**Obstacle-avoiding smart car kit**

**Who it is for**
- A consumer brand of learning kits, which has its products made under contract, sells to schools and beginners aged 12 and up.
- The learner builds a small robot car that finds obstacles ahead and steers round them, then programs it.

**What it must do**
- Drive at 0.3 m/s or more on a flat indoor floor, on fresh cells.
- Climb a 5° ramp with 200 g of added boards and sensors.
- Turn round in a lane 350 mm wide.
- Find a wall from 5 cm to 3 m away, over a sweep of at least 150°.
- Leave provision for counting wheel travel in steps of 15 mm or less.

**Limits**
- Assembled, it fits a classroom tray 240 long, 210 wide and 150 mm high.
- At most 500 g with cells.
- Survives a 50 N hand push at mid-car while wires are plugged in, and a 10 N knock on the sensor.

**Must work with**
- An Uno-format controller, 68.6 x 53.3 mm, with 2.54 mm sockets.
- AA cells, changed without tools.
- USB programming with the car complete.

**For the learner**
- Wiring by push-in jumpers and screws; no soldering.
- Wiring and drive can be seen from above.
- One switch cuts the battery from every drive.
- A wiring mistake must not overheat the cells.

**Volume and cost**
- 20,000 kits a year.
- Aim: 15 US dollars ex works, without cells.

**Maker**
- A contract maker of hobby and teaching kits.
- Its moulding presses take no part longer than 120 mm.
- Assembly is by hand, with simple presses.

---

**What the floor and the learner's hands ask**

The car and its payload weigh about 0.64 kg, or 6.3 N. A 5° ramp takes 0.55 N, and rolling at 3 % another 0.19 N, so each of two driven wheels must push 0.37 N.

The hand is the harder load. I put the breadboard 33 mm ahead of the drive axle and the caster's swivel 113 mm ahead. Of a 50 N push on the centreline there, about 15 N goes to the caster, or 17 N when its wheel trails toward the axle. With weight and payload I design the caster and each drive wheel for 20 N.

**Turning inside 350 mm**

A steered front axle on a 113 mm wheelbase with 35° of lock turns about a point 113 / tan 35° = 161 mm from the car's middle. Its outer wheels then sweep a circle of more than 500 mm. Two independently driven wheels and a swivel caster turn on the spot. The farthest point, a panned sensor, is 145 mm from the axle's middle, so the circle is 290 mm. Four driven wheels would do it too, but add two gearmotors to the cost and to the current.

**One deck, used on both faces**

A second deck above the cells lifts the head by 17 mm of cells and 3 mm of sheet: 132.6 becomes about 153 mm, over the tray. It also adds some 80 g to a 442 g car. So there is one deck. The controller, breadboard, switch and servo stand on top; the motors, driver and cells hang below.

The gearmotors go under the deck. Beside it, the width would be 123 + 2 x (18.8 + 26) = 213 mm before any gaps. As built, the tyres' outer faces are 182 mm apart.

The deck is 205.5 mm long, too long for the moulding presses. Clear acrylic, 3 mm thick and laser cut, needs no tool and shows what is underneath. Its wings reach 150 mm across behind the wheels.

**Getting 0.3 m/s out of AA cells**

Four cells give 6 V. The L298N bridge drops about 1.8 V, and cells and fuse take more, leaving about 3.6 V for a running motor. Two cells would leave barely 1 V; six would put more than 6 V on a 3 to 6 V motor.

A 130-size motor drives through 4 x 3 x 2 x 2 = 48:1. At 105 rpm a 65 mm wheel covers 0.36 m/s. A 120:1 train would give 0.14 m/s. The continuous 0.02 N m at the wheel is 0.62 N of push, against the 0.37 N needed; stalled, it is 0.038 N m.

A crown gear turns the drive through a right angle, so the motor lies along the car. The gears are moulded, nylon against acetal in the first three meshes. All but the motor's pinion share one steel pin and the output shaft, which turns in plain holes of the ABS case. At 40,000 gearboxes a year the moulds pay for themselves, and the cost aim leaves no room for ball bearings. A TPU strap hooks over two lugs to hold the motor.

**Holding each drive straight**

A wheel load of 20 N acts 39 mm outboard of the mount, a moment of 780 N mm. A 3 mm acrylic tab, 16 mm wide with a 3.2 mm hole, would see 780 / 19.2 = 41 MPa before any stress rise at the hole. A 5 mm aluminium block sees about 16 MPa. Two screws 8 mm apart in 3.2 mm holes let the drive turn by 1.4°. A pilot on a short arm, 16 mm from the rear screw, halves that to 0.7°.

**The caster**

A pressed plate, twenty loose 3 mm balls and a pressed cup make the swivel. The fork is stamped steel and the 25 mm wheel is polypropylene on a riveted axle. With 13.5 mm of trail the load falls outside the ball circle of 10.3 mm radius, so the swivel rivet's head holds the fork up on the other side. Four 10 mm standoffs set the height. The wheel swings under the cell holder with about 6 mm to spare.

**The head**

A fixed sensor sees only a narrow beam, so an SG90 servo pans an ultrasonic board 90° each way. The head is about 16 g; spinning it up takes a few mN m, and the servo has 60 mN m in continuous use. The bracket is 2.5 mm acrylic, laser cut and bent hot.

The servo's front ear is screwed to a brass post. A post at the rear ear would stand right behind the outlet of the servo's lead, so a cable tie holds that ear.

**Boards, fuses and wires**

The positive lead runs from the cells through a resettable fuse (1.6 A hold, 3.2 A trip) and the rocker switch. A motor stalled at 0.63 A would never trip the cells' fuse, so each motor has its own on the driver board, 0.3 A hold and 0.6 A trip. Stalled together, the motors draw only 0.57 A each, and less on half-used cells, which may not trip their fuses; how hot the motors then get is to be tested. The switch lies between axle and caster, where a press cannot tip the car. It goes in from above and its leads come from below, so soldered leads would have to be joined in place by the learner; sleeved push-on contacts take them instead.

The bridge turns about 1.8 V x 0.6 A = 1.1 W into heat, and about 2 W with both motors stalled. A finned aluminium sink carries it off; its temperature under the deck is still to be worked out. The sink ends 13 mm above the floor, the lowest thing under mid-deck.

The left tyre stands 16.5 mm from the controller's type B socket and blocks its plug. So the finished car is programmed through a micro-B socket in the right edge, 33 mm behind the axle. A plug 11 mm wide and 8 mm high begins 33 - 5.5 = 27.5 mm behind the axle. At its underside, 52.5 mm above the floor, the right tyre reaches back 25.6 mm, so the plug clears it by 1.9 mm.

One of the standard Uno's holes has its centre 2.3 mm from the ten-way strip. An M3 head, 2.8 mm in radius, would foul the strip by 0.5 mm. An M2 screw with a 4 mm head clears it by 0.3 mm, and stands in a 5 mm spacer.

The sensor ribbon arches to the breadboard with slack for panning. The driver's ribbon drops through an 8 mm hole. The motor leads cross under the straps, which take a pull off the solder tabs. The supply lead is tied under the left wing, where a notch holds the tie.

**Order of assembly and service**

The factory builds gearmotors, caster, boards and the cell holder with its fuse, and does their soldering. The breadboard and its tie go on the bare deck first, then the drives, servo post, caster, controller, driver, cell holder, switch, servo and head. Wires follow; a thumb on the rocker backs the switch while its contacts are pushed on from below. The wheels push on near the end, over crush ribs, and stay on. Cells snap in and out from below.

**Check against the brief**

- Speed: 0.36 m/s by calculation on new cells; to be tested.
- Ramp with 200 g: met by calculation on new cells, 0.62 N available per wheel against 0.37 N.
- Turning: met, 290 mm.
- Sweep: met, 180°. Range: 2 to 400 cm expected of this kind of sensor; to be tested.
- Wheel travel: provision met. A 20-slot disc gives 204 / 20 = 10.2 mm a slot, under a window in the deck; no pickup is fitted.
- Tray: met, 217 x 182 x 133 mm with the head at its worst angle.
- Mass: met by estimate, 350 g empty plus 92 g of cells = 442 g.
- 50 N push: to be tested. The deck bends at about 7 MPa along its length, but the blocks put 780 N mm each into it locally. A push on the breadboard's middle, 18.7 mm left of centre, makes that about 1000 N mm at the left block. The stress round the block screws must be calculated first.
- 10 N knock: to be tested. The bracket's foot sees about 26 MPa at its screw holes, before stress rise; horn and tied servo are in the same path.
- Controller format: met in outline, sockets and all four mounting holes.
- AA cells without tools: met, they snap past 0.3 mm lips.
- USB with wheels on: met as drawn, through the micro-B socket, whose plug clears the right tyre by 1.9 mm; to be tested with a plug and cable.
- One switch: met, the rocker breaks the cells' only positive lead.
- No soldering by the learner: met. The factory does all of it, and the switch's leads push on.
- View from above: missed in part. The motors show through the deck, but the controller hides the driver and its terminals. Showing them from above takes a new deck layout, which the model lacks, so I ask the buyer before release whether a look from below is enough.
- Wiring mistakes: fused at the cells and at each motor; to be tested with a short at the cells' leads, at the motor terminals and from each of the breadboard's 5 V columns to ground.
- Cost: not costed, so the 15 dollar aim isn't shown; parts and assembly must be priced before release. Tool-free acrylic, moulded gears, plain bearings and stamped caster parts serve it.

Still open: when all three drives start at once, the supply sags to an estimated 4.5 V on new cells and 3.3 V on half-used ones, both under the bridge's rated 4.8 V, and the car slows. That calls for a bridge rated to work down to 2.5 V, since one that drops less voltage loads the cells more and deepens the sag. Two spare holes leave only 1.4 mm of acrylic at the nose and must move inward. The controller lies largely behind the axle, so merely pushing a plug into its rear sockets can tip the car. The building guide tells the learner to hold the nose down meanwhile, but the cure is a skid under the tail, which isn't in the model yet.

design.py (build123d, millimetres) builds the pieces and their assembly, and ends with product, the parts list, where each made piece names the folder of its shop programs. Its other words: bodies: what moves as one, the first standing still; joins: how the copies of a body hold; joints: a tree, each at 0 in the pose drawn; couples: gears, screws, belts and cables; rolls: how it runs on the floor; cables: drawn only; order: each copy with the way it comes from, and how far; show: about six seconds of the product at work; along: threaded on before the wire is fixed; in_place: wound, tied or threaded where it sits; carries: the load of its use; yearly: how many are made in a year; spec: the ratings, loads, sizes and flows of such a product; drives: what moves each axis; tools: tool points with their payload. Part 1 of 3:

FILE: design.py
"""Three-wheeled obstacle-avoiding robot car. The origin lies on the floor under the drive axle; the car drives toward -x."""
import math

from build123d import *


# Wheel: rim and tyre
wheel_d, wheel_w, wheel_y = 65, 26, 78
axle_z = wheel_d / 2
flange_r, flange_t, barrel_r, barrel_wall = 26, 1.2, 24.8, 1.6
lip_w, lip_deep = 1.6, 1.4
spokes, spoke_angle, spoke_tip_w, spoke_face, spoke_t, spoke_deep, spoke_wall = 5, 60, 7.5, 11, 1.5, 4.5, 1.2
window_r, window_apex, window_round = 22.2, 9, 3
dish_r, dish_deep, dish_wall = 7.2, 5, 1.4
dimple_r, dimple_d, dimple_deep = 12.5, 1.4, 0.4
hub_d, hub_core_d, hub_lead = 9, 3.4, 3
rib_t, rib_at_hub, rib_at_barrel = 1.5, -9, 0
tread_blocks, tread_deep, cross_groove_w = 30, 0.9, 1.7
ring_grooves = [(0, 2.2), (3.9, 1.4), (8.3, 1.2)]  # middle and width, mirrored about the crown
tread_drop, shoulder_r = 0.7, 3
tyre_wall, bead_w, heel_w, bead_stretch = 2.7, 3.6, 1.8, 0.55

# Gearmotor: x along it from the output shaft, z along that shaft and outward
box_h, box_w, box_front, box_rear, box_wall, box_corner = 22.4, 18.8, -28.5, 11.2, 1.4, 4
draft, least_draft = 1, 0.6
cradle_l, cradle_flat = 10, 8.7
cradle_play = 0.1  # round the motor's can
lug_x, lug_l, lug_h = -35, 3.6, 1.5
tail_l, tail_w, tail_t, tail_hole = 5, 5, 2.6, 2.6
bolt_x, bolt_pitch = -22, 17.5
case_screw_x, case_screw_y = -25.6, 5.6
case_screw_d, case_screw_l, case_screw_seat = 1.7, 12, 6
peg_x, peg_y, peg_d, peg_h, corner_core = -26.2, 8.9, 1.8, 1.6, 8.5
pip_d, pip_h = 4.4, 2
shaft_d, shaft_flats, shaft_end, flats_l, shaft_core_d = 5.4, 3.7, 18.4, 8, 1.6  # the TT gearmotor's double-D shaft
running_play, gear_play, push_fit, lead_in = 0.2, 0.15, 0.05, 0.3
socket_fit, rib_grip, crush_r, crush_pitch = 0.02, 0.2, 0.5, 2  # a double-D socket and its crush ribs
pin_d, pin_l, pin_foot, pin_press = 2, 18, -8.2, 0.03
module, pressure_angle, tooth_thinning, wheel_addendum = 0.5, 20, 0.05, 1.1
pinion_teeth, crown_teeth, pinion_shift, pinion_addendum, pinion_dedendum = 8, 32, 0.65, 0.75, 1.6  # 4:1
first_mesh, second_mesh, third_mesh = (12, 36, 0.3), (16, 32, 0.4), (16, 32, 0.4)  # pinion, wheel, shift: 3 x 2 x 2, so 48:1 in all
pin_x = -module * (first_mesh[0] + first_mesh[1]) / 2
crown_inner, crown_outer, crown_backlash = 7.8, 8.8, 0.08
crown_tips = (-1.75, -1.65)  # inner and outer end with the crown on its seat: a contact ratio of 1.25 or more
crown_rest_r, crown_rest_angle = 6.5, 25  # a rib under the mesh keeps the crown from tilting away
# Toothed rims that pass each other stay 0.4 apart or more when all the end float is taken up.
crown_levels = (-4.15, -2.9, 2.1, 3.1)  # underside, disc, pinion, hub
second_levels = (-0.6, 1.7, 5.6)  # underside, wheel, pinion
third_levels = (3.2, 4.9, 7.85)  # underside, wheel, pinion
output_levels = (5.7, 7.6, 7.9)  # underside, wheel, collar
end_float, gear_hub_d, collar_d = 0.1, 4.4, 7.6
pinion_l = 4.5
can_d, can_flats, can_l, cap_l, nose_d, nose_l, tail_boss_d, tail_boss_l = 20, 15, 20, 5, 6, 1.6, 10, 2  # 130-size motor
motor_shaft_d, motor_shaft_l, can_wall = 2, 9.5, 0.5
motor_tab_y, motor_tab_out = 6.2, 3
knurl_d, knurl_l, knurl_ridges = 2.15, 3.5, 10
strap_t, strap_w, strap_bend, strap_end, strap_ring, strap_window = 0.8, 10, 1.5, -30, 14, 4.4
strap_stretch = 0.35  # at the motor's cap and again at the lugs
disc_d, disc_t, disc_slots, disc_slot_w, disc_slot_from, disc_slot_to = 25, 2, 20, 1.4, 8.5, 11.3
disc_hub_l = 2
block_l, block_t, block_h, block_y, block_screw_pitch, block_thread = 16, 5, 25, 39, 8, 7
pilot_x = -34
arm_l, arm_h, pilot_d, pilot_h = 6, 6, 3, 2.5  # the block's arm reaches over the motor's strap and carries its pilot
motor_y = block_y + block_t / 2 + box_w / 2
hub_end = motor_y + shaft_end - flats_l - wheel_y

# Deck
deck_t, deck_under = 3, 44.6
deck_top = deck_under + deck_t
deck_half, deck_nose, nose_r, nose_corner = 61.5, -133.5, 110, 20
deck_tail, tail_r, wing_x, wing_half, wing_corner = 72, 120, 38, 75, 2
m3_clear, m2_clear, laser_play = 3.2, 2.2, 0.2
spare_d = 4
spare_holes = [(-124, 35.5), (-120.5, 42.5), (-114.5, 46), (-105, 43), (-99.5, 26.5), (-80, 56.5), (-70, 56.5), (-72.5, 27.5), (-65.5, 24), (-58, 42.5)]  # and their mirror images
odd_holes = [(-56.5, 26)]
vent_x, vent_y, vent_pitch, vent_l, vent_w, vents = -77.5, 47.5, 10, 9, 6, 3
cross_long, cross_short, cross_eye, cross_eye_d = (20, 6), (7, 14), (11, 41), 9
wing_slot, wing_slot_w = ((58, 37), (49, 58)), 4
ribbon_hole, ribbon_hole_d = (-19, 27), 8
servo_feed_hole = (-7, -5)

# Caster: x along its trail
caster_x, caster_swivel, caster_holes = -113, -90, (24, 31)
standoff_af, standoff_l, standoff_stud, standoff_thread = 4.7, 10, 6, 6
plate_t, plate_corner, plate_waist = 1, 4, 1.2
plate_z = deck_under - standoff_l - plate_t
race_r, ball_d, balls, groove_r, groove_deep, groove_blend = 10.3, 3, 20, 1.6, 1.1, 2
ball_z = plate_z + groove_deep - ball_d / 2
cup_t, cup_rim = 0.8, 2.1
cup_z = ball_z - ball_d / 2 - cup_t
fork_t, fork_bend, fork_gap, fork_front, fork_back, fork_eye_r, fork_belly = 1.2, 1.2, 15, -11.5, 12, 5, (-4.5, 15.5)
trail, roller_d, roller_w, roller_crown, roller_rim, roller_web, roller_hub_d = 13.5, 25, 12.5, 0.7, 3.2, 2.5, 8
roller_seam = (0.3, 0.1)  # width and height of the parting line round the tread
rivet_d, rivet_tail_d, rivet_head_d, rivet_head_h, rivet_set_d, rivet_set_h = 5, 4, 8.5, 1.5, 6, 1.2
axle_d, axle_head_d, axle_head_h, axle_roll_d, axle_roll_h, axle_hollow_d, axle_hollow_l = 4, 7, 1.3, 6.4, 0.8, 2.8, 2
rivet_play, swivel_play = 0.1, 0.4

# SG90 servo, its post and its horn: x from the output axis, z from the deck
post_x, servo_y, post_l, post_af, post_thread = -130, -5, 16, 4.5, 6
servo_l, servo_w, servo_h, servo_cap_h, ear_l, ear_t, ear_pitch = 22.4, 12, 22.7, 4.5, 32.4, 2.4, 28
turret_h, idler_d, spline_d, spline_teeth, spline_deep, servo_top = 4, 5.4, 4.8, 20, 0.25, 30
servo_mid = servo_w / 2 - servo_l / 2
pan_x = post_x + ear_pitch / 2 - servo_mid
pan_angle, pan_travel = 34, 90
horn_l, horn_root_w, horn_tip_w, horn_t, horn_hub_d, horn_socket, horn_floor, horn_h = 35, 6, 4, 1.6, 7.4, 3, 1, 5
horn_holes, horn_hole_d, foot_screw_y = (6, 12, 15), 1.2, 9  # one hole of each arm is opened for the foot's M2 screw
head_z = deck_top + servo_top - horn_socket + horn_h

# Sensor bracket: z from the horn's top, the face toward -x
bracket_t, bracket_face = 2.5, -17
bracket_bend = 2.5  # the least radius of a hot bend
foot_end, foot_corner, foot_centre_hole = 10, 5, 5
neck_half, neck_top, cheek_half, cheek_from, cheek_to, brow_half, bracket_h = 12, 19.5, 25.5, 27.5, 46.5, 19, 53
notch_half, notch_deep = 4.3, 2
eye_z, eye_pitch, eye_d = 39, 26.5, 17
crystal_up, crystal_window = 7.6, (11.8, 5.3)
pins_down, pins_window = 9, (11.5, 3.4)
neck_slots, neck_slot_h = [(20.5, 15.5), (15.5, 13), (10.5, 10.5)], 2  # height and length
ranger_holes, ranger_hole_d = (41, 16.5), 1.8

# Boards and what is soldered to them
board_t, pitch, contact_d, contact_hole, lead_tail = 1.6, 2.54, 0.64, 1, 1.2
spacer_d, strip_spacer_d, spacer_l, board_screw_l = 6, 5, 6, 14
driver_thread = 4.5
ranger_size = (45, 21)
transducer_d, transducer_h, transducer_lip, transducer_pins = 16, 12, 1.4, 10
crystal_size, crystal_base, crystal_pins = (10.2, 3.8, 3.5), (11.1, 4.7, 0.6), 4.88  # HC-49/S
uno_size, uno_corner = (68.6, 53.3), (49.5, -42.3)
uno_holes = [(14, 2.54), (66.04, 7.62), (66.04, 35.56)]
strip_hole = (15.24, 50.8)  # the fourth hole, so close to the ten-way strip that only an M2 head has room
uno_strips = {"high": (18.8, 50.8, 10), "low": (45.72, 50.8, 8), "power": (27.94, 2.54, 8), "analogue": (50.8, 2.54, 6)}  # first pin and count
strip_h = 8.5
usb_at, usb_size, usb_leg_d, usb_leg_hole = (-6.2, 38.1), (16.5, 12, 11), 1.8, 2.3  # USB type B
usb_pins, usb_legs = [(15, -1.25), (15, 1.25), (13, 1.25), (13, -1.25)], [(10.3, 6.02), (10.3, -6.02)]  # VBUS, D-, D+, ground; shell
usb_seam_x, usb_seam_w = 13, 0.25  # where the shell's rear cover laps it
program_port_v, program_port_out, program_port_size = 16.5, 1, (5.6, 7.5, 2.7)  # a USB micro-B socket in the controller's right edge; its plug passes behind the right tyre
program_port_legs = [(2.8, 3.2), (2.8, -3.2)]
jack_at, jack_size, jack_axis_h, barrel_d, barrel_l, jack_pin_d = (-3.5, 7.62), (14.4, 9, 11), 6.5, 5.5, 8.5, 2.1  # 5.5 x 2.1 DC jack
jack_pins, power_pin_d, power_hole = [(13.7, 0), (7.7, 0), (10.7, -4.7)], 1.2, 1.6  # centre, sleeve, break contact
plug_d, plug_gap, plug_body_l, plug_relief_l, plug_lead_d = 9, 0.3, 16, 10, 3
driver_size, driver_holes, driver_x = 43, 37, 14.5
bridge_y, bridge_w, bridge_t, bridge_tab_t, bridge_levels, bridge_hole_z, bridge_rows = 14, 20, 4.6, 1.6, (4, 14.6, 21.5), 18.6, (9.4, 4.3)  # Multiwatt 15
sink_w, sink_h, sink_base, sink_fin_l, sink_fin_t, sink_fins, sink_wing = 23.5, 24, 3, 4.5, 1.2, 6, 5
sink_boss, sink_pin_d, sink_pin_l, sink_pin_hole = 4.2, 2, 8, 6.5  # two knurled solder pins hold the sink on its board
terminal_pitch, terminal_deep, terminal_h, terminal_mouth_z = 5, 7.4, 10, 3.6
motor_terminal_at, supply_terminal_at, inputs_at = (17.6, -8), (-7.6, -17.6), (8, -19.3)
motor_fuse_at, motor_fuse_size = (9.5, -7), (3.2, 4.5, 0.8)  # size 1812, between bridge and motor terminal
housing_l, housing_w, jumper_pin_l, crimp_deep = 14, 2.5, 6, 2

# Breadboard, cells, switch, ties and wires
breadboard_at, breadboard_size, breadboard_columns, breadboard_rows, breadboard_key = (-33.4, -18.7), (46, 34.5, 9.5), 17, 5, (4, 1.4, 6)
pad_t, pad_seam = 0.8, 0.3  # the breadboard's adhesive pad
clip_l, clip_t, clip_foot, clip_h, clip_slit = 12.2, 0.25, 1.2, 6.8, 0.6
holder_at, holder_screw_pitch, holder_screw_l = (-64.5, 2), 21, 30
holder_size, holder_feet, holder_wall, holder_lip = (58, 67.4, 12.4), 1.2, 1.3, 0.3
cell_d, cell_l, bay_d, cell_rows, holder_spring_l, holder_stud_l = 14.3, 50.3, 14.6, (-25.2, -10.2, 10.2, 25.2), 3.7, 0.8  # AA cells
cell_z = holder_feet + holder_wall + cell_d / 2
contact_t, eyelet_d, eyelet_head = 0.3, 2, (3.6, 0.4)
fuse_d, fuse_t, fuse_pitch, fuse_leg_d = 8.9, 3, 5.1, 0.5
switch_at, switch_body, switch_play = (-22, 7), (19, 12.7), 0.3  # between axle and caster, where a press can't tip the car
tie_w, tie_t, tie_head = 2.5, 1, (4.5, 4.5, 4)
servo_tie_hole, deck_tie_hole, tie_bite = (-112.5, 21), (-47, 45.5), 0.1
wing_notch, wing_notch_w = (51, 65), 3  # keeps the tie from sliding off the wing
servo_socket_at, servo_socket_lean = (-26, -39, 68), (0.5, 0, 0.87)
wire_d, ribbon_d = 1.4, 1.2

BASE = (Align.CENTER, Align.CENTER, Align.MIN)
HANG = (Align.CENTER, Align.CENTER, Align.MAX)
FROM_X = (Align.MIN, Align.CENTER, Align.MIN)


def tan(degrees):
    return math.tan(math.radians(degrees))


def polar(radius, angle):
    return radius * math.cos(angle), radius * math.sin(angle)


def mirrored(points):
    return [(x, side * y) for x, y in points for side in (1, -1)]


def row(count, step=pitch):
    return [(k - (count - 1) / 2) * step for k in range(count)]


def outline(points, plane=Plane.XZ):
    """A closed polygon, whose corners (u, v, radius) are rounded."""
    with BuildSketch(plane) as sketch:
        with BuildLine():
            Polyline(*[p[:2] for p in points], close=True)
        make_face()
        for u, v, radius in (p for p in points if len(p) == 3):
            fillet(sketch.vertices().sort_by_distance((u, v, 0))[0], radius)
    return sketch.sketch


def double_d(z, under=0):
    """The section of the wheel shaft between its flats."""
    with BuildSketch(Plane.XY.offset(z)) as sketch:
        Circle((shaft_d - under) / 2)
        Rectangle(2 * shaft_d, shaft_flats - under, mode=Mode.INTERSECT)
    return sketch.sketch


def knurl(d, z):
    """The section of a straight knurl on a pin of that diameter."""
    with BuildSketch(Plane.XY.offset(z)) as sketch:
        Polygon(*[polar(0.85 * d / 2 if k % 2 else knurl_d / 2, k * math.pi / knurl_ridges) for k in range(2 * knurl_ridges)], align=None)
    return sketch.sketch


def crush_ribs(z, length):
    """Two round ribs on each flat of a double-D socket, which keep their grip over the whole moulding tolerance."""
    with BuildPart() as ribs:
        with Locations((0, 0, z)), GridLocations(crush_pitch, shaft_flats - rib_grip + 2 * crush_r, 2, 2):
            Cylinder(crush_r, length, align=BASE)
    return ribs.part


def half_tooth(teeth, shift, radius):
    """Half the angle that an involute tooth takes up at that radius."""
    alpha, pitch_r = math.radians(pressure_angle), module * teeth / 2
    roll = math.acos(min(pitch_r * math.cos(alpha) / radius, 1))
    thickness = module * (math.pi / 2 + 2 * shift * math.tan(alpha)) - tooth_thinning
    return thickness / 2 / pitch_r + math.tan(alpha) - alpha - math.tan(roll) + roll


def spur(teeth, shift, z, turn=0, addendum=1, dedendum=1.25):
    """A spur gear's outline at height z, turned by that part of a pitch."""
    pitch_r = module * teeth / 2
    tip, root = pitch_r + module * (shift + addendum), pitch_r + module * (shift - dedendum)
    start = max(root, pitch_r * math.cos(math.radians(pressure_angle)))
    radii, step = (start, (start + tip) / 2, tip), 2 * math.pi / teeth
    with BuildSketch(Plane.XY.offset(z)) as sketch:
        with BuildLine():
            for k in range(teeth):
                middle, foot = (k + turn) * step, half_tooth(teeth, shift, start)
                for side in (-1, 1):
                    ThreePointArc(*[polar(r, middle + side * half_tooth(teeth, shift, r)) for r in radii])
                    if start > root:
                        Line(polar(root, middle + side * foot), polar(start, middle + side * foot))
                Line(*[polar(tip, middle + side * half_tooth(teeth, shift, tip)) for side in (-1, 1)])
                Line(polar(root, middle + foot), polar(root, middle + step - foot))
        make_face()
    return sketch.sketch


def crown_tooth(radius, tip):
    """The section of a crown tooth at that radius: the rack that the motor's pinion rolls on there."""
    rolling_r = radius * pinion_teeth / crown_teeth
    slope = math.tan(math.acos(module * pinion_teeth / 2 * math.cos(math.radians(pressure_angle)) / rolling_r))
    thickness = 2 * math.pi * radius / crown_teeth - 2 * rolling_r * half_tooth(pinion_teeth, pinion_shift, rolling_r) - crown_backlash
    flank = [(thickness / 2 - (z + rolling_r) * slope, z) for z in (crown_levels[1], tip)]
    return outline(flank + [(-w, z) for w, z in reversed(flank)], Plane.YZ.offset(radius))


def bore(d, bottom, top):
    """The section of a through bore with a lead-in at its lower mouth."""
    return outline([(0, bottom), (d / 2 + lead_in, bottom), (d / 2, bottom + lead_in), (d / 2, top), (0, top)])


def core_pin(tip_d, length):
    """A drafted core pin from z = 0 to that height."""
    with BuildPart() as pin:
        revolve(outline([(0, 0), (tip_d / 2 + abs(length) * tan(least_draft), 0), (tip_d / 2, length), (0, length)]), Axis.Z)
    return pin.part


def spline_section(z, over=0):
    with BuildSketch(Plane.XY.offset(z)) as sketch:
        Polygon(*[polar((spline_d + over) / 2 - spline_deep * (k % 2), k * math.pi / spline_teeth) for k in range(2 * spline_teeth)], align=None)
    return sketch.sketch


def tie_loop(inside, plane):
    """A cable tie's band, drawn round the polygon that it grips."""
    with BuildSketch(plane) as sketch:
        Polygon(*inside, align=None)
        offset(amount=tie_t)
        Polygon(*inside, align=None, mode=Mode.SUBTRACT)
    return sketch.sketch


# Deck and motor blocks

def uno_point(u, v):
    return uno_corner[0] - v, uno_corner[1] + u


block_screws = mirrored([(bolt_x + dx, block_y) for dx in row(2, block_screw_pitch)])
caster_screws = mirrored([(caster_x + dx, caster_holes[1] / 2) for dx in row(2, caster_holes[0])])
holder_screws = [(holder_at[0] + dx, holder_at[1]) for dx in row(2, holder_screw_pitch)]
driver_screws = mirrored([(driver_x + dx, driver_holes / 2) for dx in row(2, driver_holes)])
uno_screws = [uno_point(*hole) for hole in uno_holes]
strip_screw = uno_point(*strip_hole)


def make_deck():
    nose_back = deck_nose + nose_r - math.sqrt(nose_r ** 2 - deck_half ** 2)
    wing_back = deck_tail - tail_r + math.sqrt(tail_r ** 2 - wing_half ** 2)
    with BuildPart() as deck:
        with BuildSketch() as plan:
            with BuildLine():
                ThreePointArc((nose_back, deck_half), (deck_nose, 0), (nose_back, -deck_half))
                ThreePointArc((wing_back, -wing_half), (deck_tail, 0), (wing_back, wing_half))
                for side in (1, -1):
                    Polyline((nose_back, side * deck_half), (wing_x, side * deck_half), (wing_x, side * wing_half), (wing_back, side * wing_half))
            make_face()
            fillet(plan.vertices().filter_by_position(Axis.X, wing_x, wing_back), wing_corner)
            fillet(plan.vertices().filter_by_position(Axis.X, nose_back - 1, nose_back + 1), nose_corner)
            with Locations(*caster_screws, *holder_screws, *driver_screws, *uno_screws):
                Circle((m3_clear + laser_play) / 2, mode=Mode.SUBTRACT)
            with Locations(*block_screws, *mirrored([(pilot_x, block_y)])):  # pilot and rear screw hold each drive square within 0.7 degrees
                Circle((pilot_d + laser_play) / 2, mode=Mode.SUBTRACT)
            with Locations(*mirrored([(post_x, servo_y)]), strip_screw):
                Circle((m2_clear + laser_play) / 2, mode=Mode.SUBTRACT)
            with Locations(*mirrored([*spare_holes, servo_tie_hole, deck_tie_hole]), *odd_holes, servo_feed_hole):
                Circle(spare_d / 2, mode=Mode.SUBTRACT)
            with Locations(ribbon_hole):
                Circle(ribbon_hole_d / 2, mode=Mode.SUBTRACT)
            with Locations(*mirrored([(vent_x + dx, vent_y) for dx in row(vents, vent_pitch)])):
                Rectangle(vent_w, vent_l, mode=Mode.SUBTRACT)
            with Locations(*mirrored([(0, block_y)])):
                Rectangle(*cross_long, mode=Mode.SUBTRACT)
                Rectangle(*cross_short, mode=Mode.SUBTRACT)
            with Locations(*mirrored([cross_eye])):
                Circle(cross_eye_d / 2, mode=Mode.SUBTRACT)
            for side in (1, -1):
                a, b = (Vector(x, side * y) for x, y in wing_slot)
                SlotCenterPoint((a + b) / 2, b, wing_slot_w, mode=Mode.SUBTRACT)
            with Locations(*mirrored([wing_notch])):
                Rectangle(2 * wing_notch_w, wing_notch_w, align=(Align.MIN, Align.CENTER), mode=Mode.SUBTRACT)
            with Locations(switch_at):
                Rectangle(switch_body[0] + switch_play, switch_body[1] + switch_play, mode=Mode.SUBTRACT)
        extrude(amount=deck_t)
    return deck.part


block_bolts = [axle_z - deck_under + dz for dz in row(2, bolt_pitch)]


def make_motor_block():
    with BuildPart() as block:
        Box(block_l, block_t, block_h, align=HANG)
        with Locations((-(block_l + arm_l) / 2, 0)):
            Box(arm_l, block_t, arm_h, align=HANG)
        with Locations((pilot_x - bolt_x, 0)):
            Cylinder(pilot_d / 2, pilot_h, align=BASE)
        chamfer(block.edges().group_by(Axis.Z)[-1], lead_in)
        with Locations(*[(x, 0) for x in row(2, block_screw_pitch)]):
            Cylinder(3 / 2, block_thread, align=HANG, mode=Mode.SUBTRACT)  # M3
            Cylinder(2.5 / 2, block_thread + 2, align=HANG, mode=Mode.SUBTRACT)
        with Locations(*[(0, 0, z) for z in block_bolts]):
            Cylinder(m3_clear / 2, block_t, rotation=(90, 0, 0), mode=Mode.SUBTRACT)
    return block.part


# Gearmotor

chamber_r, chamber_deep = box_h / 2 - box_wall, box_w / 2 - box_wall
case_screws, pegs = mirrored([(case_screw_x, case_screw_y)]), mirrored([(peg_x, peg_y)])


def box_plan(inset=0):
    y, r = box_h / 2 - inset, box_corner - inset
    return outline([(box_front + inset, -y), (box_rear - inset, -y, r), (box_rear - inset, y, r), (box_front + inset, y)], Plane.XY)


def gearbox_half(side):
    """What case and lid share, on that side of the parting: gear chamber, motor cradle, strap lug and tail."""
    across, end, lean = Plane.YZ.offset(box_front), box_front - cradle_l, box_w / 2 * tan(draft)
    with BuildPart() as motor_seat:
        with BuildSketch(across.offset(lean)):
            Circle((can_d + cradle_play) / 2)
            Rectangle(box_h, can_flats + cradle_play, mode=Mode.INTERSECT)
        extrude(amount=-cradle_l - 1)
        floor = [(box_front + can_flats / 2 * tan(least_draft), 0), (box_front - can_flats / 2 * tan(least_draft), side * can_flats)]
        extrude(outline(floor + [(0, side * can_flats), (0, 0)]), box_h, both=True, mode=Mode.SUBTRACT)
    with BuildPart() as half:
        loft([box_plan(), Pos(Z=side * box_w / 2) * box_plan(lean)])
        fillet(half.faces().sort_by(Axis.Z)[-1 if side > 0 else 0].edges(), 0.5)
        with BuildSketch(across.offset(box_wall / 2)):
            Circle(box_h / 2 - 0.2)
            with Locations((0, side * cradle_flat / 2)):
                Rectangle(box_h, cradle_flat, mode=Mode.INTERSECT)
        extrude(amount=-cradle_l - box_wall / 2)
        extrude(outline([(end, 0), (end + lean, side * box_w / 2), (end - 1, side * box_w / 2)]), box_h, both=True, mode=Mode.SUBTRACT)
        with Locations((lug_x, 0, side * (cradle_flat + lug_h / 2))):
            Box(lug_l, lug_l, lug_h)
        add(motor_seat.part, mode=Mode.SUBTRACT)
        with BuildSketch() as tail:
            with Locations((box_rear + tail_l / 2 - 0.5, 0)):
                RectangleRounded(tail_l + 1, tail_w, 0.4)
            with Locations((box_rear + tail_l / 2, 0)):
                Circle(tail_hole / 2, mode=Mode.SUBTRACT)
        extrude(amount=side * tail_t / 2)
        for z, inset in ((0, 0), (side * chamber_deep, chamber_deep * tan(draft))):
            with BuildSketch(Plane.XY.offset(z)):
                SlotCenterPoint((pin_x / 2, 0), (0, 0), 2 * (chamber_r - inset))
                with Locations(((box_front + nose_l + pin_x) / 2, 0)):
                    Rectangle(pin_x - box_front - nose_l - 2 * inset, nose_d + 0.3 - 2 * inset)
                with Locations(((bolt_x - 0.6 + pin_x) / 2, 0)):
                    Rectangle(pin_x - bolt_x + 0.6 - 2 * inset, bolt_pitch - m3_clear - 2 * box_wall - 2 * inset)
        loft(mode=Mode.SUBTRACT)
        with BuildSketch(across):
            Circle(nose_d / 2 + 0.03)
        extrude(amount=nose_l + 0.5, mode=Mode.SUBTRACT)
        with Locations(*mirrored([(bolt_x, bolt_pitch / 2)])):
            add(core_pin(m3_clear - 0.1, side * box_w / 2), mode=Mode.SUBTRACT)
        with Locations(*mirrored([(corner_core, corner_core)])):
            add(core_pin(peg_d, side * chamber_deep), mode=Mode.SUBTRACT)
        Cylinder((shaft_d + running_play) / 2, box_w, mode=Mode.SUBTRACT)
    return half.part


def make_gear_case():
    crown_seat, second_seat = crown_levels[0], second_levels[0] - end_float
    with BuildPart() as case:
        add(gearbox_half(-1))
        with Locations((pin_x, 0, -chamber_deep)):
            Cone(gear_hub_d / 2 + 0.3, gear_hub_d / 2 + 0.2, chamber_deep + crown_seat, align=BASE)
        with BuildSketch(Plane(origin=(pin_x, 0, -chamber_deep))):  # a rest for the crown gear, under the motor's pinion
            SlotArc(Edge.make_circle(crown_rest_r, start_angle=180 - crown_rest_angle, end_angle=180 + crown_rest_angle), box_wall)
        extrude(amount=chamber_deep + crown_seat, taper=draft)
        with BuildSketch(Plane.XY.offset(-chamber_deep)):  # a rest for the second gear, open toward the crown gear
            SlotArc(Edge.make_circle(collar_d / 2 + 1.3, start_angle=-100, end_angle=100), box_wall)
        extrude(amount=chamber_deep + second_seat, taper=draft)
        with Locations((pin_x, 0, pin_foot)):
            Cylinder((pin_d - pin_press) / 2, box_w, align=BASE, mode=Mode.SUBTRACT)
        with Locations((pin_x, 0, crown_seat)):
            Cone(pin_d / 2 - push_fit, pin_d / 2 + lead_in, lead_in, align=HANG, mode=Mode.SUBTRACT)
        with Locations(*pegs):
            Cone(peg_d / 2, peg_d / 2 - 0.1, peg_h, align=BASE)
        with Locations(*[(x, y, -box_w / 2) for x, y in pegs]):
            add(core_pin(peg_d - 0.2, chamber_deep), mode=Mode.SUBTRACT)
        with Locations(*case_screws):
            add(core_pin(0.75 * case_screw_d, -chamber_deep), mode=Mode.SUBTRACT)
    return case.part


def make_gear_lid():
    with BuildPart() as lid:
        add(gearbox_half(1))
        with Locations((pin_x, 0, box_w / 2)):
            Cone(pip_d / 2, pip_d / 2 - 0.1, pip_h, align=BASE)
        revolve(Pos(pin_x, 0) * bore(pin_d + push_fit, chamber_deep, pin_foot + pin_l + 0.5), Axis((pin_x, 0, 0), (0, 0, 1)), mode=Mode.SUBTRACT)
        with Locations(*pegs):
            add(core_pin(peg_d - 0.1, chamber_deep), mode=Mode.SUBTRACT)
        with Locations(*case_screws):
            add(core_pin(case_screw_d + 0.2, case_screw_seat), mode=Mode.SUBTRACT)
        with Locations(*[(x, y, case_screw_seat) for x, y in case_screws]):
            Cone(case_screw_d, case_screw_d + 0.05, box_w / 2 - case_screw_seat, align=BASE, mode=Mode.SUBTRACT)
    return lid.part


def make_motor_pinion():
    with BuildPart() as pinion:
        extrude(spur(pinion_teeth, pinion_shift, 0, addendum=pinion_addendum, dedendum=pinion_dedendum), pinion_l, dir=(0, 0, 1))
        revolve(bore(motor_shaft_d - push_fit, 0, pinion_l), Axis.Z, mode=Mode.SUBTRACT)
    return pinion.part


def make_crown_gear():
    under, disc, pinion, hub = crown_levels
    with BuildPart() as tooth:
        loft([crown_tooth(radius, tip) for radius, tip in zip((crown_inner, crown_outer), crown_tips)])
    with BuildPart() as gear:
        with Locations((0, 0, under)):
            Cylinder(crown_outer + 0.15, disc - under, align=BASE)
            Cylinder(gear_hub_d / 2, hub - under, align=BASE)
        with PolarLocations(0, crown_teeth, 180 / crown_teeth):
            add(tooth.part)
        extrude(spur(first_mesh[0], first_mesh[2], disc, 0.5), pinion - disc, dir=(0, 0, 1))
        revolve(bore(pin_d + gear_play, under, hub), Axis.Z, mode=Mode.SUBTRACT)
    return gear.part


def cluster(wheel_mesh, pinion_mesh, levels, bore_d, turn):
    under, wheel, pinion = levels
    with BuildPart() as gear:
        extrude(spur(wheel_mesh[1], -wheel_mesh[2], under, turn, wheel_addendum), wheel - under, dir=(0, 0, 1))
        extrude(spur(pinion_mesh[0], pinion_mesh[2], wheel, turn), pinion - wheel, dir=(0, 0, 1))
        revolve(bore(bore_d, under, pinion), Axis.Z, mode=Mode.SUBTRACT)
    return gear.part


def journal_d(z):
    """The output shaft's diameter below its gear, where it is drafted from the flats up."""
    return shaft_d + 2 * (z + shaft_end - flats_l) * tan(least_draft)


def make_second_gear():
    return cluster(first_mesh, second_mesh, second_levels, journal_d(second_levels[2]) + gear_play, 0)


def make_third_gear():
    return cluster(second_mesh, third_mesh, third_levels, pin_d + gear_play, 0.5)


def make_output_gear():
    under, wheel, collar = output_levels
    shoulder = shaft_end - flats_l
    with BuildPart() as gear:
        revolve(outline([(0, -shoulder), (shaft_d / 2, -shoulder), (journal_d(under) / 2, under), (shaft_d / 2 + (shoulder - collar) * tan(least_draft), collar), (shaft_d / 2, shoulder), (0, shoulder)]), Axis.Z)
        extrude(double_d(shoulder), flats_l)
        loft([double_d(-shoulder), double_d(-shaft_end, 2 * flats_l * tan(least_draft))])  # the encoder disc's ribs grip close to the shoulder
        chamfer(gear.edges().group_by(Axis.Z)[0] + gear.edges().group_by(Axis.Z)[-1], lead_in)
        extrude(spur(third_mesh[1], -third_mesh[2], under, addendum=wheel_addendum), wheel - under, dir=(0, 0, 1))
        with Locations((0, 0, wheel)):
            Cylinder(collar_d / 2, collar - wheel, align=BASE)
        for side in (1, -1):
            with Locations((0, 0, side * shaft_end)):
                add(core_pin(shaft_core_d, -side * shaft_end), mode=Mode.SUBTRACT)
    return gear.part


def can_section(z, wall=0):
    with BuildSketch(Plane.XY.offset(z)) as sketch:
        Circle(can_d / 2 - wall)
        Rectangle(can_d, can_flats - 2 * wall, mode=Mode.INTERSECT)
    return sketch.sketch


def make_motor_can():
    with BuildPart() as can:
        extrude(can_section(0), -can_l)
        fillet(can.edges().group_by(Axis.Z)[-1], 0.6)
        Cylinder(nose_d / 2, nose_l, align=BASE)
        extrude(can_section(-can_wall, can_wall), -can_l, mode=Mode.SUBTRACT)
        Cylinder(motor_shaft_d / 2 + 0.02, 2 * nose_l, mode=Mode.SUBTRACT)
    return can.part


armature_d, stack_top, stack_l = 13, -5, 9


def make_motor_magnet():
    with BuildPart() as magnet:
        with BuildSketch(Plane.XY.offset(stack_top + 1.5)):
            Circle(can_d / 2 - can_wall)
            Circle(armature_d / 2 + 0.4, mode=Mode.SUBTRACT)
            Rectangle(can_d, can_flats - 4, align=(Align.MIN, Align.CENTER), mode=Mode.INTERSECT)
        extrude(amount=-stack_l - 3)
    return magnet.part


def make_motor_armature():
    with BuildPart() as armature:
        with Locations((0, 0, motor_shaft_l)):
            Cylinder(motor_shaft_d / 2, motor_shaft_l + can_l + cap_l + tail_boss_l - 0.3, align=HANG)
        chamfer(armature.edges().group_by(Axis.Z)[-1], 0.2)
        extrude(knurl(motor_shaft_d, motor_shaft_l - (pinion_l - knurl_l) / 2), -knurl_l)  # holds the pinion
        with BuildSketch(Plane.XY.offset(stack_top)):  # three poles
            Circle(armature_d / 2)
            Circle(armature_d / 2 - 1, mode=Mode.SUBTRACT)
            with PolarLocations(armature_d / 2, 3, 60):
                Rectangle(4, 2, mode=Mode.SUBTRACT)
            with PolarLocations(armature_d / 4, 3):
                Rectangle(armature_d / 2 - 0.5, 2)
        extrude(amount=-stack_l)
        with Locations((0, 0, stack_top - stack_l / 2)), PolarLocations(3.2, 3):  # windings
            Box(3, 5, stack_l + 4)
        with Locations((0, 0, -can_wall - end_float)):  # thrust collar and commutator
            Cylinder(1.6, can_l + cap_l - can_wall - 1 - 2 * end_float, align=HANG)
    return armature.part


def make_motor_cap():
    with BuildPart() as cap:
        extrude(can_section(-can_l), -cap_l)
        chamfer(cap.edges().group_by(Axis.Z)[0], 1)
        with Locations((0, 0, -can_l - cap_l)):
            Cylinder(tail_boss_d / 2, tail_boss_l, align=HANG)
        extrude(can_section(-can_l, 1.5), 1 - cap_l, mode=Mode.SUBTRACT)
        Cylinder(motor_shaft_d / 2 + 0.02, 2 * can_l, align=HANG, mode=Mode.SUBTRACT)
        with Locations(*[(x, -can_flats / 2, -can_l - cap_l / 2) for x in row(2, 2 * motor_tab_y)]):
            Box(2, 8, contact_t, mode=Mode.SUBTRACT)
    return cap.part


def make_motor_brush():
    """Solder tab and leaf brush in one strip."""
    root, y = can_flats / 2, motor_tab_y
    with BuildPart() as brush:
        strip = [(y - 1, -root - motor_tab_out), (y + 1, -root - motor_tab_out), (y + 1, 4 - root), (2.2, 1), (1.65, 1), (1.65, -0.5), (y - 1, 3.5 - root)]
        extrude(outline(strip, Plane.XY), contact_t / 2, both=True)
        with Locations((y, 1.2 - root - motor_tab_out)):
            Cylinder(0.5, 1, mode=Mode.SUBTRACT)
    return brush.part


strap_back, strap_hole = box_front - can_l - cap_l + strap_stretch, tail_boss_d + running_play
strap_window_x = lug_x + (lug_l - strap_window) / 2 - strap_stretch


def make_motor_strap():
    def u_shape(grow):
        x, z = strap_back - grow, cradle_flat + grow
        return outline([(strap_end, -z), (strap_end, z), (x, z, strap_bend + grow), (x, -z, strap_bend + grow)])

    with BuildPart() as strap:
        extrude(u_shape(strap_t), strap_w / 2, both=True)
        extrude(u_shape(0), strap_w / 2, both=True, mode=Mode.SUBTRACT)
        with BuildSketch(Plane.YZ.offset(strap_back)):  # the ring round the motor's tail boss
            Circle(strap_ring / 2)
        extrude(amount=-strap_t)
        with Locations((strap_window_x, 0)):
            Box(strap_window, lug_l + 2 * running_play, 2 * box_w, mode=Mode.SUBTRACT)
        with Locations((strap_back, 0)):
            Cylinder(strap_hole / 2, 4 * strap_t, rotation=(0, 90, 0), mode=Mode.SUBTRACT)
    return strap.part


def make_encoder_disc():
    with BuildPart() as disc:
        with BuildSketch():
            Circle(disc_d / 2)
            with PolarLocations((disc_slot_from + disc_slot_to) / 2, disc_slots):
                Rectangle(disc_slot_to - disc_slot_from, disc_slot_w, mode=Mode.SUBTRACT)
        extrude(amount=disc_t)
        Cone(hub_d / 2 - 0.1, hub_d / 2, disc_hub_l, align=HANG)
        extrude(double_d(-disc_hub_l, socket_fit), disc_hub_l + disc_t, mode=Mode.SUBTRACT)
        add(crush_ribs(-disc_hub_l, disc_hub_l + disc_t - lead_in))
    return disc.part


# Wheel: z outward from its middle plane

web_under, spoke_under = spoke_face - spoke_t, spoke_face - spoke_deep


def rim_window(z, grow=0):
    """The opening between two spokes, along x."""
    corner = polar(window_r, math.pi / spokes - math.asin(spoke_tip_w / 2 / window_r))
    half_angle = math.atan2(corner[1], corner[0] - window_apex)
    apex, far = window_apex - grow / math.sin(half_angle), 2 * window_r
    wedge = [(apex, 0, window_round + grow), (far, (apex - far) * math.tan(half_angle)), (far, (far - apex) * math.tan(half_angle))]
    with BuildSketch(Plane.XY.offset(z)) as sketch:
        add(outline(wedge, Plane.XY))
        Circle(window_r + grow, mode=Mode.INTERSECT)
    return sketch.sketch


def make_rim():
    side, inner, dish_floor = wheel_w / 2, barrel_r - barrel_wall, spoke_face - dish_deep
    hub_top, seat = dish_floor - dish_wall, side - flange_t
    with BuildPart() as rib:
        with BuildSketch(Plane.XY.offset(web_under)):
            with Locations(((barrel_r - 0.5) / 2 + 1.5, 0)):
                Rectangle(barrel_r - 3.5, rib_t)
        extrude(amount=rib_at_hub - web_under, taper=0.9 * draft)
        extrude(outline([(hub_d / 2, rib_at_hub), (barrel_r, rib_at_hub), (barrel_r, rib_at_barrel)]), rib_t, both=True, mode=Mode.SUBTRACT)
    with BuildPart() as wall:
        extrude(rim_window(spoke_under, spoke_wall), web_under - spoke_under)
    with BuildPart() as window:
        loft([rim_window(spoke_under), rim_window(side, (side - spoke_under) * tan(2 * draft))])
    with BuildPart() as rim:
        revolve(outline([
            (0, hub_end), (hub_d / 2 - 0.3, hub_end), (hub_d / 2, hub_end + 0.6), (hub_d / 2 + 0.25, hub_top), (dish_r + dish_wall - 0.6, hub_top),
            (dish_r + dish_wall - 0.2, web_under), (inner - 0.3, web_under), (inner, -side), (flange_r, -side, 0.3), (flange_r, -seat - 0.1),
            (barrel_r, -seat), (barrel_r, seat), (flange_r, seat + 0.1), (flange_r, side, 0.3), (flange_r - lip_w, side, 0.3), (flange_r - lip_w - 0.6, side - lip_deep),
            (window_r + 0.7, spoke_face), (dish_r, spoke_face, 0.5), (dish_r - 0.6, dish_floor, 0.8), (0, dish_floor)]), Axis.Z)
        with PolarLocations(0, spokes, spoke_angle):
            add(rib.part)
        revolve(outline([(0, dish_floor), (dish_r - 1, dish_floor), (dish_r - 0.6, dish_floor + 1), (dish_r - 0.3, side), (0, side)]), Axis.Z, mode=Mode.SUBTRACT)
        with PolarLocations(0, spokes, spoke_angle + 180 / spokes):
            add(wall.part)
            add(window.part, mode=Mode.SUBTRACT)
        with Locations((0, 0, spoke_face)), PolarLocations(dimple_r, spokes, spoke_angle):
            Cone(dimple_d / 2 - dimple_deep / 2, dimple_d / 2, dimple_deep, align=HANG, mode=Mode.SUBTRACT)
        extrude(double_d(hub_end, socket_fit), flats_l + 0.5, mode=Mode.SUBTRACT)
        loft([double_d(hub_end, -2 * lead_in), double_d(hub_end + 2 * lead_in, -2 * push_fit), double_d(hub_end + hub_lead, socket_fit)], ruled=True, mode=Mode.SUBTRACT)
        add(crush_ribs(hub_end + hub_lead, flats_l + 0.5 - hub_lead))
        with Locations((0, 0, hub_end + flats_l)):
            Cone(hub_core_d / 2, hub_core_d / 2 - 0.2, hub_top - hub_end - flats_l, align=BASE, mode=Mode.SUBTRACT)
    return rim.part


def make_tyre():
    side, top, seat = wheel_w / 2, wheel_d / 2, wheel_w / 2 - flange_t
    toe = barrel_r - bead_stretch
    bead = [(barrel_r, seat), (toe, seat - heel_w), (toe, seat - bead_w), (barrel_r + 0.8, seat - bead_w), (barrel_r + 2, side - tyre_wall)]
    with BuildPart() as blocks_cut:  # one pitch of cross grooves; the rows are staggered
        edges = [middle for middle, _ in ring_grooves] + [side + 1]
        for number, (z0, z1) in enumerate(zip(edges, edges[1:])):
            floor = [top - tread_deep + 0.1 - tread_drop * (z / side) ** 2 for z in (z0, z1)]
            if number == len(ring_grooves) - 1:
                floor[1] -= tread_deep
            for way in (1, -1):
                groove = outline([(floor[0], way * z0), (top + 1, way * z0), (top + 1, way * z1), (floor[1], way * z1)])
                extrude(groove.rotate(Axis.Z, (number * 0.15 + (way < 0) * 0.5) * 360 / tread_blocks), cross_groove_w / 2, both=True)
    with BuildPart() as tyre:
        with BuildSketch(Plane.XZ) as carcass:
            with BuildLine():
                ThreePointArc((top - tread_drop, -side), (top, 0), (top - tread_drop, side))
                for way in (1, -1):
                    Polyline(*[(r, way * z) for r, z in [(top - tread_drop, side), (flange_r + 0.1, side), (flange_r + 0.1, seat + 0.1), *bead, (top - tyre_wall - 0.5, side - tyre_wall)]])
                ThreePointArc((top - tyre_wall - 0.5, tyre_wall - side), (top - tyre_wall, 0), (top - tyre_wall - 0.5, side - tyre_wall))
            make_face()
            fillet(carcass.vertices().group_by(Axis.X)[-1], shoulder_r)
            fillet(carcass.vertices().filter_by_position(Axis.X, top - tyre_wall - 0.51, top - tyre_wall - 0.49), 1.5)
            for z, width in {(way * z, width) for z, width in ring_grooves for way in (1, -1)}:
                with Locations((top - tread_deep - tread_drop * (z / side) ** 2, z)):
                    Rectangle(2 * tread_deep, width, align=(Align.MIN, Align.CENTER), mode=Mode.SUBTRACT)
        revolve(axis=Axis.Z)
        with PolarLocations(0, tread_blocks):
            add(blocks_cut.part, mode=Mode.SUBTRACT)
    return tyre.part


# Caster

def caster_plate_plan():
    x, y = caster_holes[0] / 2, caster_holes[1] / 2
    with BuildSketch() as plan:
        RectangleRounded(2 * (x + plate_corner), 2 * (y + plate_corner), plate_corner)
        for turn, half, out in ((0, y, x), (90, x, y), (180, y, x), (270, x, y)):  # the sides are drawn in between the corners
            chord = half - 1
            radius = (chord ** 2 + plate_waist ** 2) / 2 / plate_waist
            with PolarLocations(out + plate_corner - plate_waist + radius, 1, turn):
                Circle(radius, mode=Mode.SUBTRACT)
    return plan.sketch


def race_section(reach, below, above):
    """The section of the plate with its ball race, from `below` to `above` over its underside."""
    rise = math.acos(1 - groove_deep / (groove_r + plate_t + groove_blend))
    half = (groove_r + plate_t + groove_blend) * math.sin(rise)
    with BuildSketch(Plane.XZ) as sketch:
        with BuildLine():
            for z in (below, above):
                if 0 <= z <= plate_t:
                    turn = [(race_r + way * (groove_r + z) * math.sin(rise), groove_deep - groove_r + (groove_r + z) * math.cos(rise)) for way in (-1, 1)]
                    ThreePointArc(turn[0], (race_r, groove_deep + z), turn[1])
                    for way, point, end in zip((-1, 1), turn, (0, reach)):
                        TangentArc((race_r + way * half, z), point, tangent=(-way, 0))
                        Line((race_r + way * half, z), (end, z))
                else:
                    Line((0, z), (reach, z))
            for r in (0, reach):
                Line((r, below), (r, above))
        make_face()
    return sketch.sketch


def make_caster_plate():
    with BuildPart() as plate:
        revolve(race_section(caster_holes[1], 0, plate_t), Axis.Z)
        extrude(caster_plate_plan(), 5 * plate_t, both=True, mode=Mode.INTERSECT)
        with GridLocations(*caster_holes, 2, 2):
            Cylinder(m3_clear / 2, 4 * plate_t, mode=Mode.SUBTRACT)
        Cylinder((rivet_tail_d + rivet_play) / 2, 4 * plate_t, mode=Mode.SUBTRACT)
    return plate.part


cup_r, cup_h = race_r + groove_r + cup_t, groove_r + cup_t


def make_ball_cup():
    with BuildPart() as cup:
        revolve(outline([(0, 0), (cup_r, 0, cup_h), (cup_r, 2 * cup_h), (0, 2 * cup_h)]), Axis.Z)
        revolve(outline([(0, cup_t), (cup_r - cup_t, cup_t, groove_r), (cup_r - cup_t, 2 * cup_h), (0, 2 * cup_h)]), Axis.Z, mode=Mode.SUBTRACT)
        split(bisect_by=Plane.XY.offset(cup_rim), keep=Keep.BOTTOM)
        Cylinder((rivet_d + running_play) / 2, 4 * cup_t, mode=Mode.SUBTRACT)
    return cup.part


fork_knee, roller_z = cup_z - fork_t - fork_bend, roller_d / 2


def fork_leg():
    """A leg seen from the side, from the top of the web down round the axle."""
    under, back = (Vector(trail, roller_z) + Vector(polar(fork_eye_r, math.radians(a))) for a in (-104, 22))
    with BuildSketch() as leg:
        with BuildLine():
            Polyline(back, (fork_back, fork_knee - 1), (fork_back, cup_z), (fork_front, cup_z), (fork_front, fork_knee - 1))
            belly = TangentArc((fork_front, fork_knee - 1), fork_belly, tangent=(0, -1))
            TangentArc(fork_belly, under, tangent=belly % 1)
            RadiusArc(under, back, -fork_eye_r)
        make_face()
    return leg.sketch


def make_caster_fork():
    def channel(grow):
        y, z = fork_gap / 2 + grow, cup_z - fork_t + grow
        return outline([(-y, 0), (y, 0), (y, z, fork_bend + grow), (-y, z, fork_bend + grow)], Plane.YZ)

    with BuildPart() as fork:
        extrude(channel(fork_t), 2 * trail, both=True)
        extrude(channel(0), 2 * trail, both=True, mode=Mode.SUBTRACT)
        extrude(Plane.XZ * fork_leg(), fork_gap, both=True, mode=Mode.INTERSECT)
        with Locations((0, 0, cup_z)):
            Cylinder((rivet_d + running_play) / 2, 4 * fork_t, mode=Mode.SUBTRACT)
        with Locations((trail, 0, roller_z)):
            Cylinder((axle_d + rivet_play) / 2, 2 * fork_gap, rotation=(90, 0, 0), mode=Mode.SUBTRACT)
    return fork.part


rivet_z = cup_z - fork_t - swivel_play
rivet_shoulder = plate_z - rivet_z
rivet_stem = [(0, -rivet_head_h), (rivet_head_d / 2, -rivet_head_h, 0.6), (rivet_head_d / 2, 0, 0.2), (rivet_d / 2, 0), (rivet_d / 2, rivet_shoulder), (rivet_tail_d / 2, rivet_shoulder)]


def make_swivel_rivet():
    top = rivet_shoulder + plate_t
    with BuildPart() as rivet:
        revolve(outline(rivet_stem + [(rivet_tail_d / 2, top), (rivet_set_d / 2, top), (rivet_set_d / 2, top + rivet_set_h, 0.8), (0, top + rivet_set_h)]), Axis.Z)
    return rivet.part


axle_grip = fork_gap + 2 * fork_t
axle_stem = [(0, -axle_head_h), (axle_head_d / 2, -axle_head_h, 0.9), (axle_head_d / 2, 0), (axle_d / 2, 0)]


def make_caster_axle():
    top, floor = axle_grip + axle_roll_h, axle_grip - axle_hollow_l
    with BuildPart() as axle:
        revolve(outline(axle_stem + [(axle_d / 2, axle_grip), (axle_roll_d / 2, axle_grip), (axle_roll_d / 2, top, 0.6), (axle_hollow_d / 2, top, 0.7), (axle_hollow_d / 2, floor), (0, floor)]), Axis.Z)
    return axle.part


def make_caster_wheel():
    r, side, hub_side, bore_r = roller_d / 2, roller_w / 2, fork_gap / 2 - running_play, (axle_d + running_play) / 2
    mouth_r = bore_r + hub_side * tan(least_draft)
    with BuildPart() as wheel:
        with BuildSketch(Plane.XZ) as section:
            with BuildLine():
                for way in (1, -1):
                    seam = [(r, 0), (r - roller_seam[1], way * roller_seam[0] / 2)]
                    Line(*seam)
                    TangentArc(seam[1], (r - roller_crown, way * side), tangent=(-tan(draft), way))
                    Polyline(*[(x, way * z) for x, z in [(r - roller_crown, side), (r - roller_rim, side), (r - roller_rim - 0.3, roller_web / 2), (roller_hub_d / 2 + 0.2, roller_web / 2), (roller_hub_d / 2, hub_side), (mouth_r + lead_in, hub_side), (mouth_r, hub_side - lead_in), (bore_r, 0)]])
            make_face()
            fillet(section.vertices().filter_by_position(Axis.X, r - roller_crown - 0.01, r - roller_crown + 0.01), 1.2)
            fillet(section.vertices().filter_by_position(Axis.Y, -roller_web / 2, roller_web / 2).filter_by_position(Axis.X, mouth_r, r - 1), 0.8)
        revolve(axis=Axis.Z)
    return wheel.part


# Servo and head

servo_lead_z = 2.6


def make_servo_case():
    with BuildPart() as case:
        with BuildSketch():
            with Locations((servo_mid, 0)):
                RectangleRounded(servo_l, servo_w, 0.8)
        extrude(amount=servo_h)
        with BuildSketch(Plane.XY.offset(post_l)):
            with Locations((servo_mid, 0)):
                RectangleRounded(ear_l, servo_w - 0.2, 0.6)
                with GridLocations(ear_pitch, 0, 2, 1):
                    Circle(m2_clear / 2, mode=Mode.SUBTRACT)
                with GridLocations(ear_l, 0, 2, 1):
                    Rectangle(ear_l - ear_pitch, 1.1, mode=Mode.SUBTRACT)
        extrude(amount=ear_t)
        with BuildSketch(Plane.XY.offset(servo_h)):
            Circle(servo_w / 2 - 0.2)
            with Locations((-servo_w / 2, 0)):
                Circle(idler_d / 2)
        extrude(amount=turret_h)
        for z in (servo_cap_h, post_l - 0.3):  # seams of bottom cap and gear cover
            with BuildSketch(Plane.XY.offset(z)):
                with Locations((servo_mid, 0)):
                    Rectangle(servo_l + 1, servo_w + 1)
                    RectangleRounded(servo_l - 0.4, servo_w - 0.4, 0.6, mode=Mode.SUBTRACT)
            extrude(amount=0.2, mode=Mode.SUBTRACT)
        with Locations((servo_mid, 0)), GridLocations(servo_l - 3.4, servo_w - 3.4, 2, 2):  # four case screws
            Cylinder(1.2, 0.6, align=BASE, mode=Mode.SUBTRACT)
        with Locations((servo_w / 2, 0, servo_lead_z)):
            Box(3, 4.2, 1.6, mode=Mode.SUBTRACT)
        with Locations((0, 0, post_l)):
            Cylinder(spline_d / 2 + 0.05, servo_top, align=BASE, mode=Mode.SUBTRACT)
    return case.part


def make_servo_output():
    with BuildPart() as output:
        with Locations((0, 0, post_l + end_float)):
            Cylinder(spline_d / 2, servo_top - horn_socket - post_l - 0.3, align=BASE)
        extrude(spline_section(servo_top), -horn_socket - 0.5)
        with Locations((0, 0, servo_top)):
            Cylinder(1.6 / 2, 6, align=HANG, mode=Mode.SUBTRACT)
    return output.part


def make_servo_horn():
    with BuildPart() as horn:
        with BuildSketch() as arms:
            tip = horn_l / 2 - horn_tip_w / 2
            Polygon((horn_root_w / 2, 0), (horn_tip_w / 2, tip), (-horn_tip_w / 2, tip), (-horn_root_w / 2, 0), (-horn_tip_w / 2, -tip), (horn_tip_w / 2, -tip), align=None)
            with Locations((0, tip), (0, -tip)):
                Circle(horn_tip_w / 2)
            with Locations(*mirrored([(0, y) for y in horn_holes])):
                Circle(horn_hole_d / 2, mode=Mode.SUBTRACT)
            with GridLocations(0, 2 * foot_screw_y, 1, 2):
                Circle(m2_clear / 2, mode=Mode.SUBTRACT)
        extrude(amount=-horn_t)
        Cone(horn_hub_d / 2 - 0.1, horn_hub_d / 2, horn_h, align=HANG)
        extrude(spline_section(-horn_h, 0.04), horn_socket, mode=Mode.SUBTRACT)  # the SG90's 20-tooth spline
        with Locations((0, 0, -horn_h)):
            Cone(spline_d / 2 + lead_in, spline_d / 2 - lead_in, 2 * lead_in, align=BASE, mode=Mode.SUBTRACT)
        Cylinder(m2_clear / 2, horn_h, align=HANG, mode=Mode.SUBTRACT)
        Cylinder(foot_centre_hole / 2 - 0.3, horn_h - horn_socket - horn_floor, align=HANG, mode=Mode.SUBTRACT)
    return horn.part


def bracket_face_outline():
    """The upright face, x across and y up."""
    right = [(neck_half, 0), (neck_half, neck_top, 1), (cheek_half, cheek_from, 1), (cheek_half, cheek_to, 1), (brow_half, bracket_h, 1), (notch_half + notch_deep, bracket_h, 0.5), (notch_half, bracket_h - notch_deep, 0.5)]
    with BuildSketch() as face:
        add(outline(right + [(-p[0], *p[1:]) for p in reversed(right)], Plane.XY))
        with Locations((0, eye_z)):
            with GridLocations(eye_pitch, 0, 2, 1):
                Circle(eye_d / 2, mode=Mode.SUBTRACT)
            with GridLocations(*ranger_holes, 2, 2):
                Circle((ranger_hole_d + laser_play) / 2, mode=Mode.SUBTRACT)
        with Locations((0, eye_z + crystal_up)):
            RectangleRounded(*crystal_window, 2.3, mode=Mode.SUBTRACT)
        with Locations((0, eye_z - pins_down)):
            RectangleRounded(*pins_window, 1.2, mode=Mode.SUBTRACT)
        for z, length in neck_slots:
            with Locations((0, z)):
                RectangleRounded(length, neck_slot_h, 0.6, mode=Mode.SUBTRACT)
    return face.sketch


def bracket_foot_outline():
    corner = [(bracket_face, neck_half), (foot_end - foot_corner, neck_half, 2), (foot_end, neck_half - foot_corner, 2)]
    with BuildSketch() as foot:
        add(outline([(p[0], -p[1], *p[2:]) for p in corner] + corner[::-1], Plane.XY))
        Circle(foot_centre_hole / 2, mode=Mode.SUBTRACT)
        with GridLocations(0, 2 * foot_screw_y, 1, 2):
            Circle((m2_clear + laser_play) / 2, mode=Mode.SUBTRACT)
    return foot.sketch

def make_sensor_bracket():
    with BuildPart() as bracket:
        extrude(Plane.YZ.offset(bracket_face) * bracket_face_outline(), bracket_t, dir=(1, 0, 0))
        extrude(bracket_foot_outline(), bracket_t, dir=(0, 0, 1))
        across = bracket.edges().filter_by(Axis.Y)
        fillet(across.sort_by_distance((bracket_face + bracket_t, 0, bracket_t))[0], bracket_bend)
        fillet(bracket.edges().filter_by(Axis.Y).sort_by_distance((bracket_face, 0, 0))[0], bracket_bend + bracket_t)
    return bracket.part


# Boards: each lies on z = 0 with its chips up

ranger_header_pins = [(x, 0.5 - pins_down) for x in row(4)]
ranger_transducer_pins = [[(x, y) for y in row(2, transducer_pins)] for x in row(2, eye_pitch)]
ranger_crystal_pins = [(x, crystal_up) for x in row(2, crystal_pins)]
strip_pins = {name: [(u + k * pitch, v) for k in range(count)] for name, (u, v, count) in uno_strips.items()}
uno_usb_pins, uno_usb_legs = ([(usb_at[0] + x, usb_at[1] + y) for x, y in pins] for pins in (usb_pins, usb_legs))
uno_jack_pins = [(jack_at[0] + x, jack_at[1] + y) for x, y in jack_pins]
uno_port_legs = [(uno_size[0] + program_port_out - x, program_port_v - y) for x, y in program_port_legs]
bridge_pins = [(x, -bridge_rows[k % 2]) for k, x in enumerate(row(15, pitch / 2))]
input_pins = [(x, 0) for x in row(6)] + [(x, pitch) for x in row(2, 5 * pitch)]
driver_bridge_pins = [(x, bridge_y + y) for x, y in bridge_pins]
sink_fin_pitch = (sink_w - sink_fin_t) / (sink_fins - 1)
sink_pins = [(x, sink_boss / 2) for x in row(2, (sink_fins - 2) * sink_fin_pitch)]
driver_sink_pins = [(x, bridge_y + y) for x, y in sink_pins]
driver_input_pins = [(inputs_at[0] + x, inputs_at[1] + y) for x, y in input_pins]
driver_supply_pins = [(supply_terminal_at[0] + x, supply_terminal_at[1]) for x in row(3, terminal_pitch)]
driver_motor_pins = [[(side * motor_terminal_at[0], motor_terminal_at[1] + y) for y in row(2, terminal_pitch)] for side in (-1, 1)]


def bare_board(plan, fixings, fixing_d, signal_pins, power_pins=(), shell_legs=()):
    with BuildPart() as board:
        extrude(plan, board_t, dir=(0, 0, 1))
        for places, d in ((fixings, fixing_d), (signal_pins, contact_hole), (power_pins, power_hole), (shell_legs, usb_leg_hole)):
            if places:
                with Locations(*places):
                    Cylinder(d / 2, board_t, align=BASE, mode=Mode.SUBTRACT)
    return board.part


def square(x, y, radius=None):
    return [(a * x / 2, b * y / 2, radius)[:3 if radius else 2] for a, b in ((-1, -1), (1, -1), (1, 1), (-1, 1))]


ranger_plan, driver_plan = square(*ranger_size, 1), square(driver_size, driver_size, 1.5)
uno_plan = [(0, 0, 1), (66, 0, 0.5), (66, 2.5, 1), (uno_size[0], 5.1, 1), (uno_size[0], 37.8, 1), (66, 40.4, 1), (66, uno_size[1], 1), (0, uno_size[1], 1)]


def make_ranging_board():
    return bare_board(outline(ranger_plan, Plane.XY), square(*ranger_holes), ranger_hole_d, ranger_header_pins + ranger_crystal_pins + sum(ranger_transducer_pins, []))


def make_controller_board():
    return bare_board(outline(uno_plan, Plane.XY), [*uno_holes, strip_hole], m3_clear, sum(strip_pins.values(), uno_usb_pins + uno_port_legs), uno_jack_pins, uno_usb_legs)


def make_driver_board():
    return bare_board(outline(driver_plan, Plane.XY), square(driver_holes, driver_holes), m3_clear, driver_bridge_pins + driver_input_pins, sum(driver_motor_pins, driver_supply_pins), driver_sink_pins)


def leads(places, d=contact_d, length=board_t + lead_tail):
    """The legs of a through-hole part that stands on z = 0."""
    with BuildPart() as legs:
        with Locations(*places):
            Cylinder(d / 2, length, align=HANG)
    return legs.part


screen_deep, screen_t = 1.2, 0.3


def make_transducer():
    r = transducer_d / 2
    with BuildPart() as can:
        revolve(outline([(0, 0), (r, 0), (r, transducer_h, 0.5), (r - transducer_lip, transducer_h), (r - transducer_lip, 3), (0, 3)]), Axis.Z)
        add(leads([(0, y) for y in row(2, transducer_pins)]))
    return can.part


def make_transducer_screen():
    """The black liner with its gauze, and the cone behind it."""
    r, top = transducer_d / 2 - transducer_lip, transducer_h - screen_deep
    with BuildPart() as screen:
        revolve(outline([(0, 3), (r, 3), (r, top), (r - 0.5, top), (r - 0.5, 4), (1, 4), (3.8, 7), (3.5, 7), (0, 5)]), Axis.Z)
        with BuildSketch(Plane.XY.offset(top)):
            Circle(r)
            with Locations(*[(x, y) for x in row(9, 1.3) for y in row(9, 1.3) if math.hypot(x, y) < r - 1.2]):
                Rectangle(0.9, 0.9, mode=Mode.SUBTRACT)
        extrude(amount=-screen_t)
    return screen.part


def make_crystal():
    with BuildPart() as crystal:
        with BuildSketch():
            SlotOverall(*crystal_size[:2])
        extrude(amount=crystal_size[2])
        fillet(crystal.edges().group_by(Axis.Z)[-1], 0.5)
        with BuildSketch():
            SlotOverall(*crystal_base[:2])
        extrude(amount=crystal_base[2])
        add(leads([(x, 0) for x in row(2, crystal_pins)], 0.5))
    return crystal.part


angle_pin_h = 3.9


def make_angle_header():
    with BuildPart() as header:
        Box(4 * pitch, housing_w, housing_w, align=BASE)
        with Locations(*[(x, 0, angle_pin_h) for x in row(4)]):
            Cylinder(contact_d / 2, angle_pin_h + board_t + lead_tail, align=HANG)
            Box(contact_d + 0.2, housing_w, contact_d + 0.2)
            Cylinder(contact_d / 2, jumper_pin_l + housing_w / 2, rotation=(90, 0, 0), align=BASE)
    return header.part


def socket_holes(places, z):
    """Contact holes with square mouths, down from z."""
    with BuildPart() as holes:
        with Locations(*[(x, y, z) for x, y in places]):
            Box(1.2, 1.2, 0.8, align=HANG)
            Cylinder(contact_d / 2, jumper_pin_l + 0.5, align=HANG)
    return holes.part


def make_socket_strip(count):
    places = [(k * pitch, 0) for k in range(count)]
    with BuildPart() as strip:
        with Locations((-pitch / 2, 0)):
            Box(count * pitch, housing_w, strip_h, align=FROM_X)
        add(socket_holes(places, strip_h), mode=Mode.SUBTRACT)
        add(leads(places))
    return strip.part
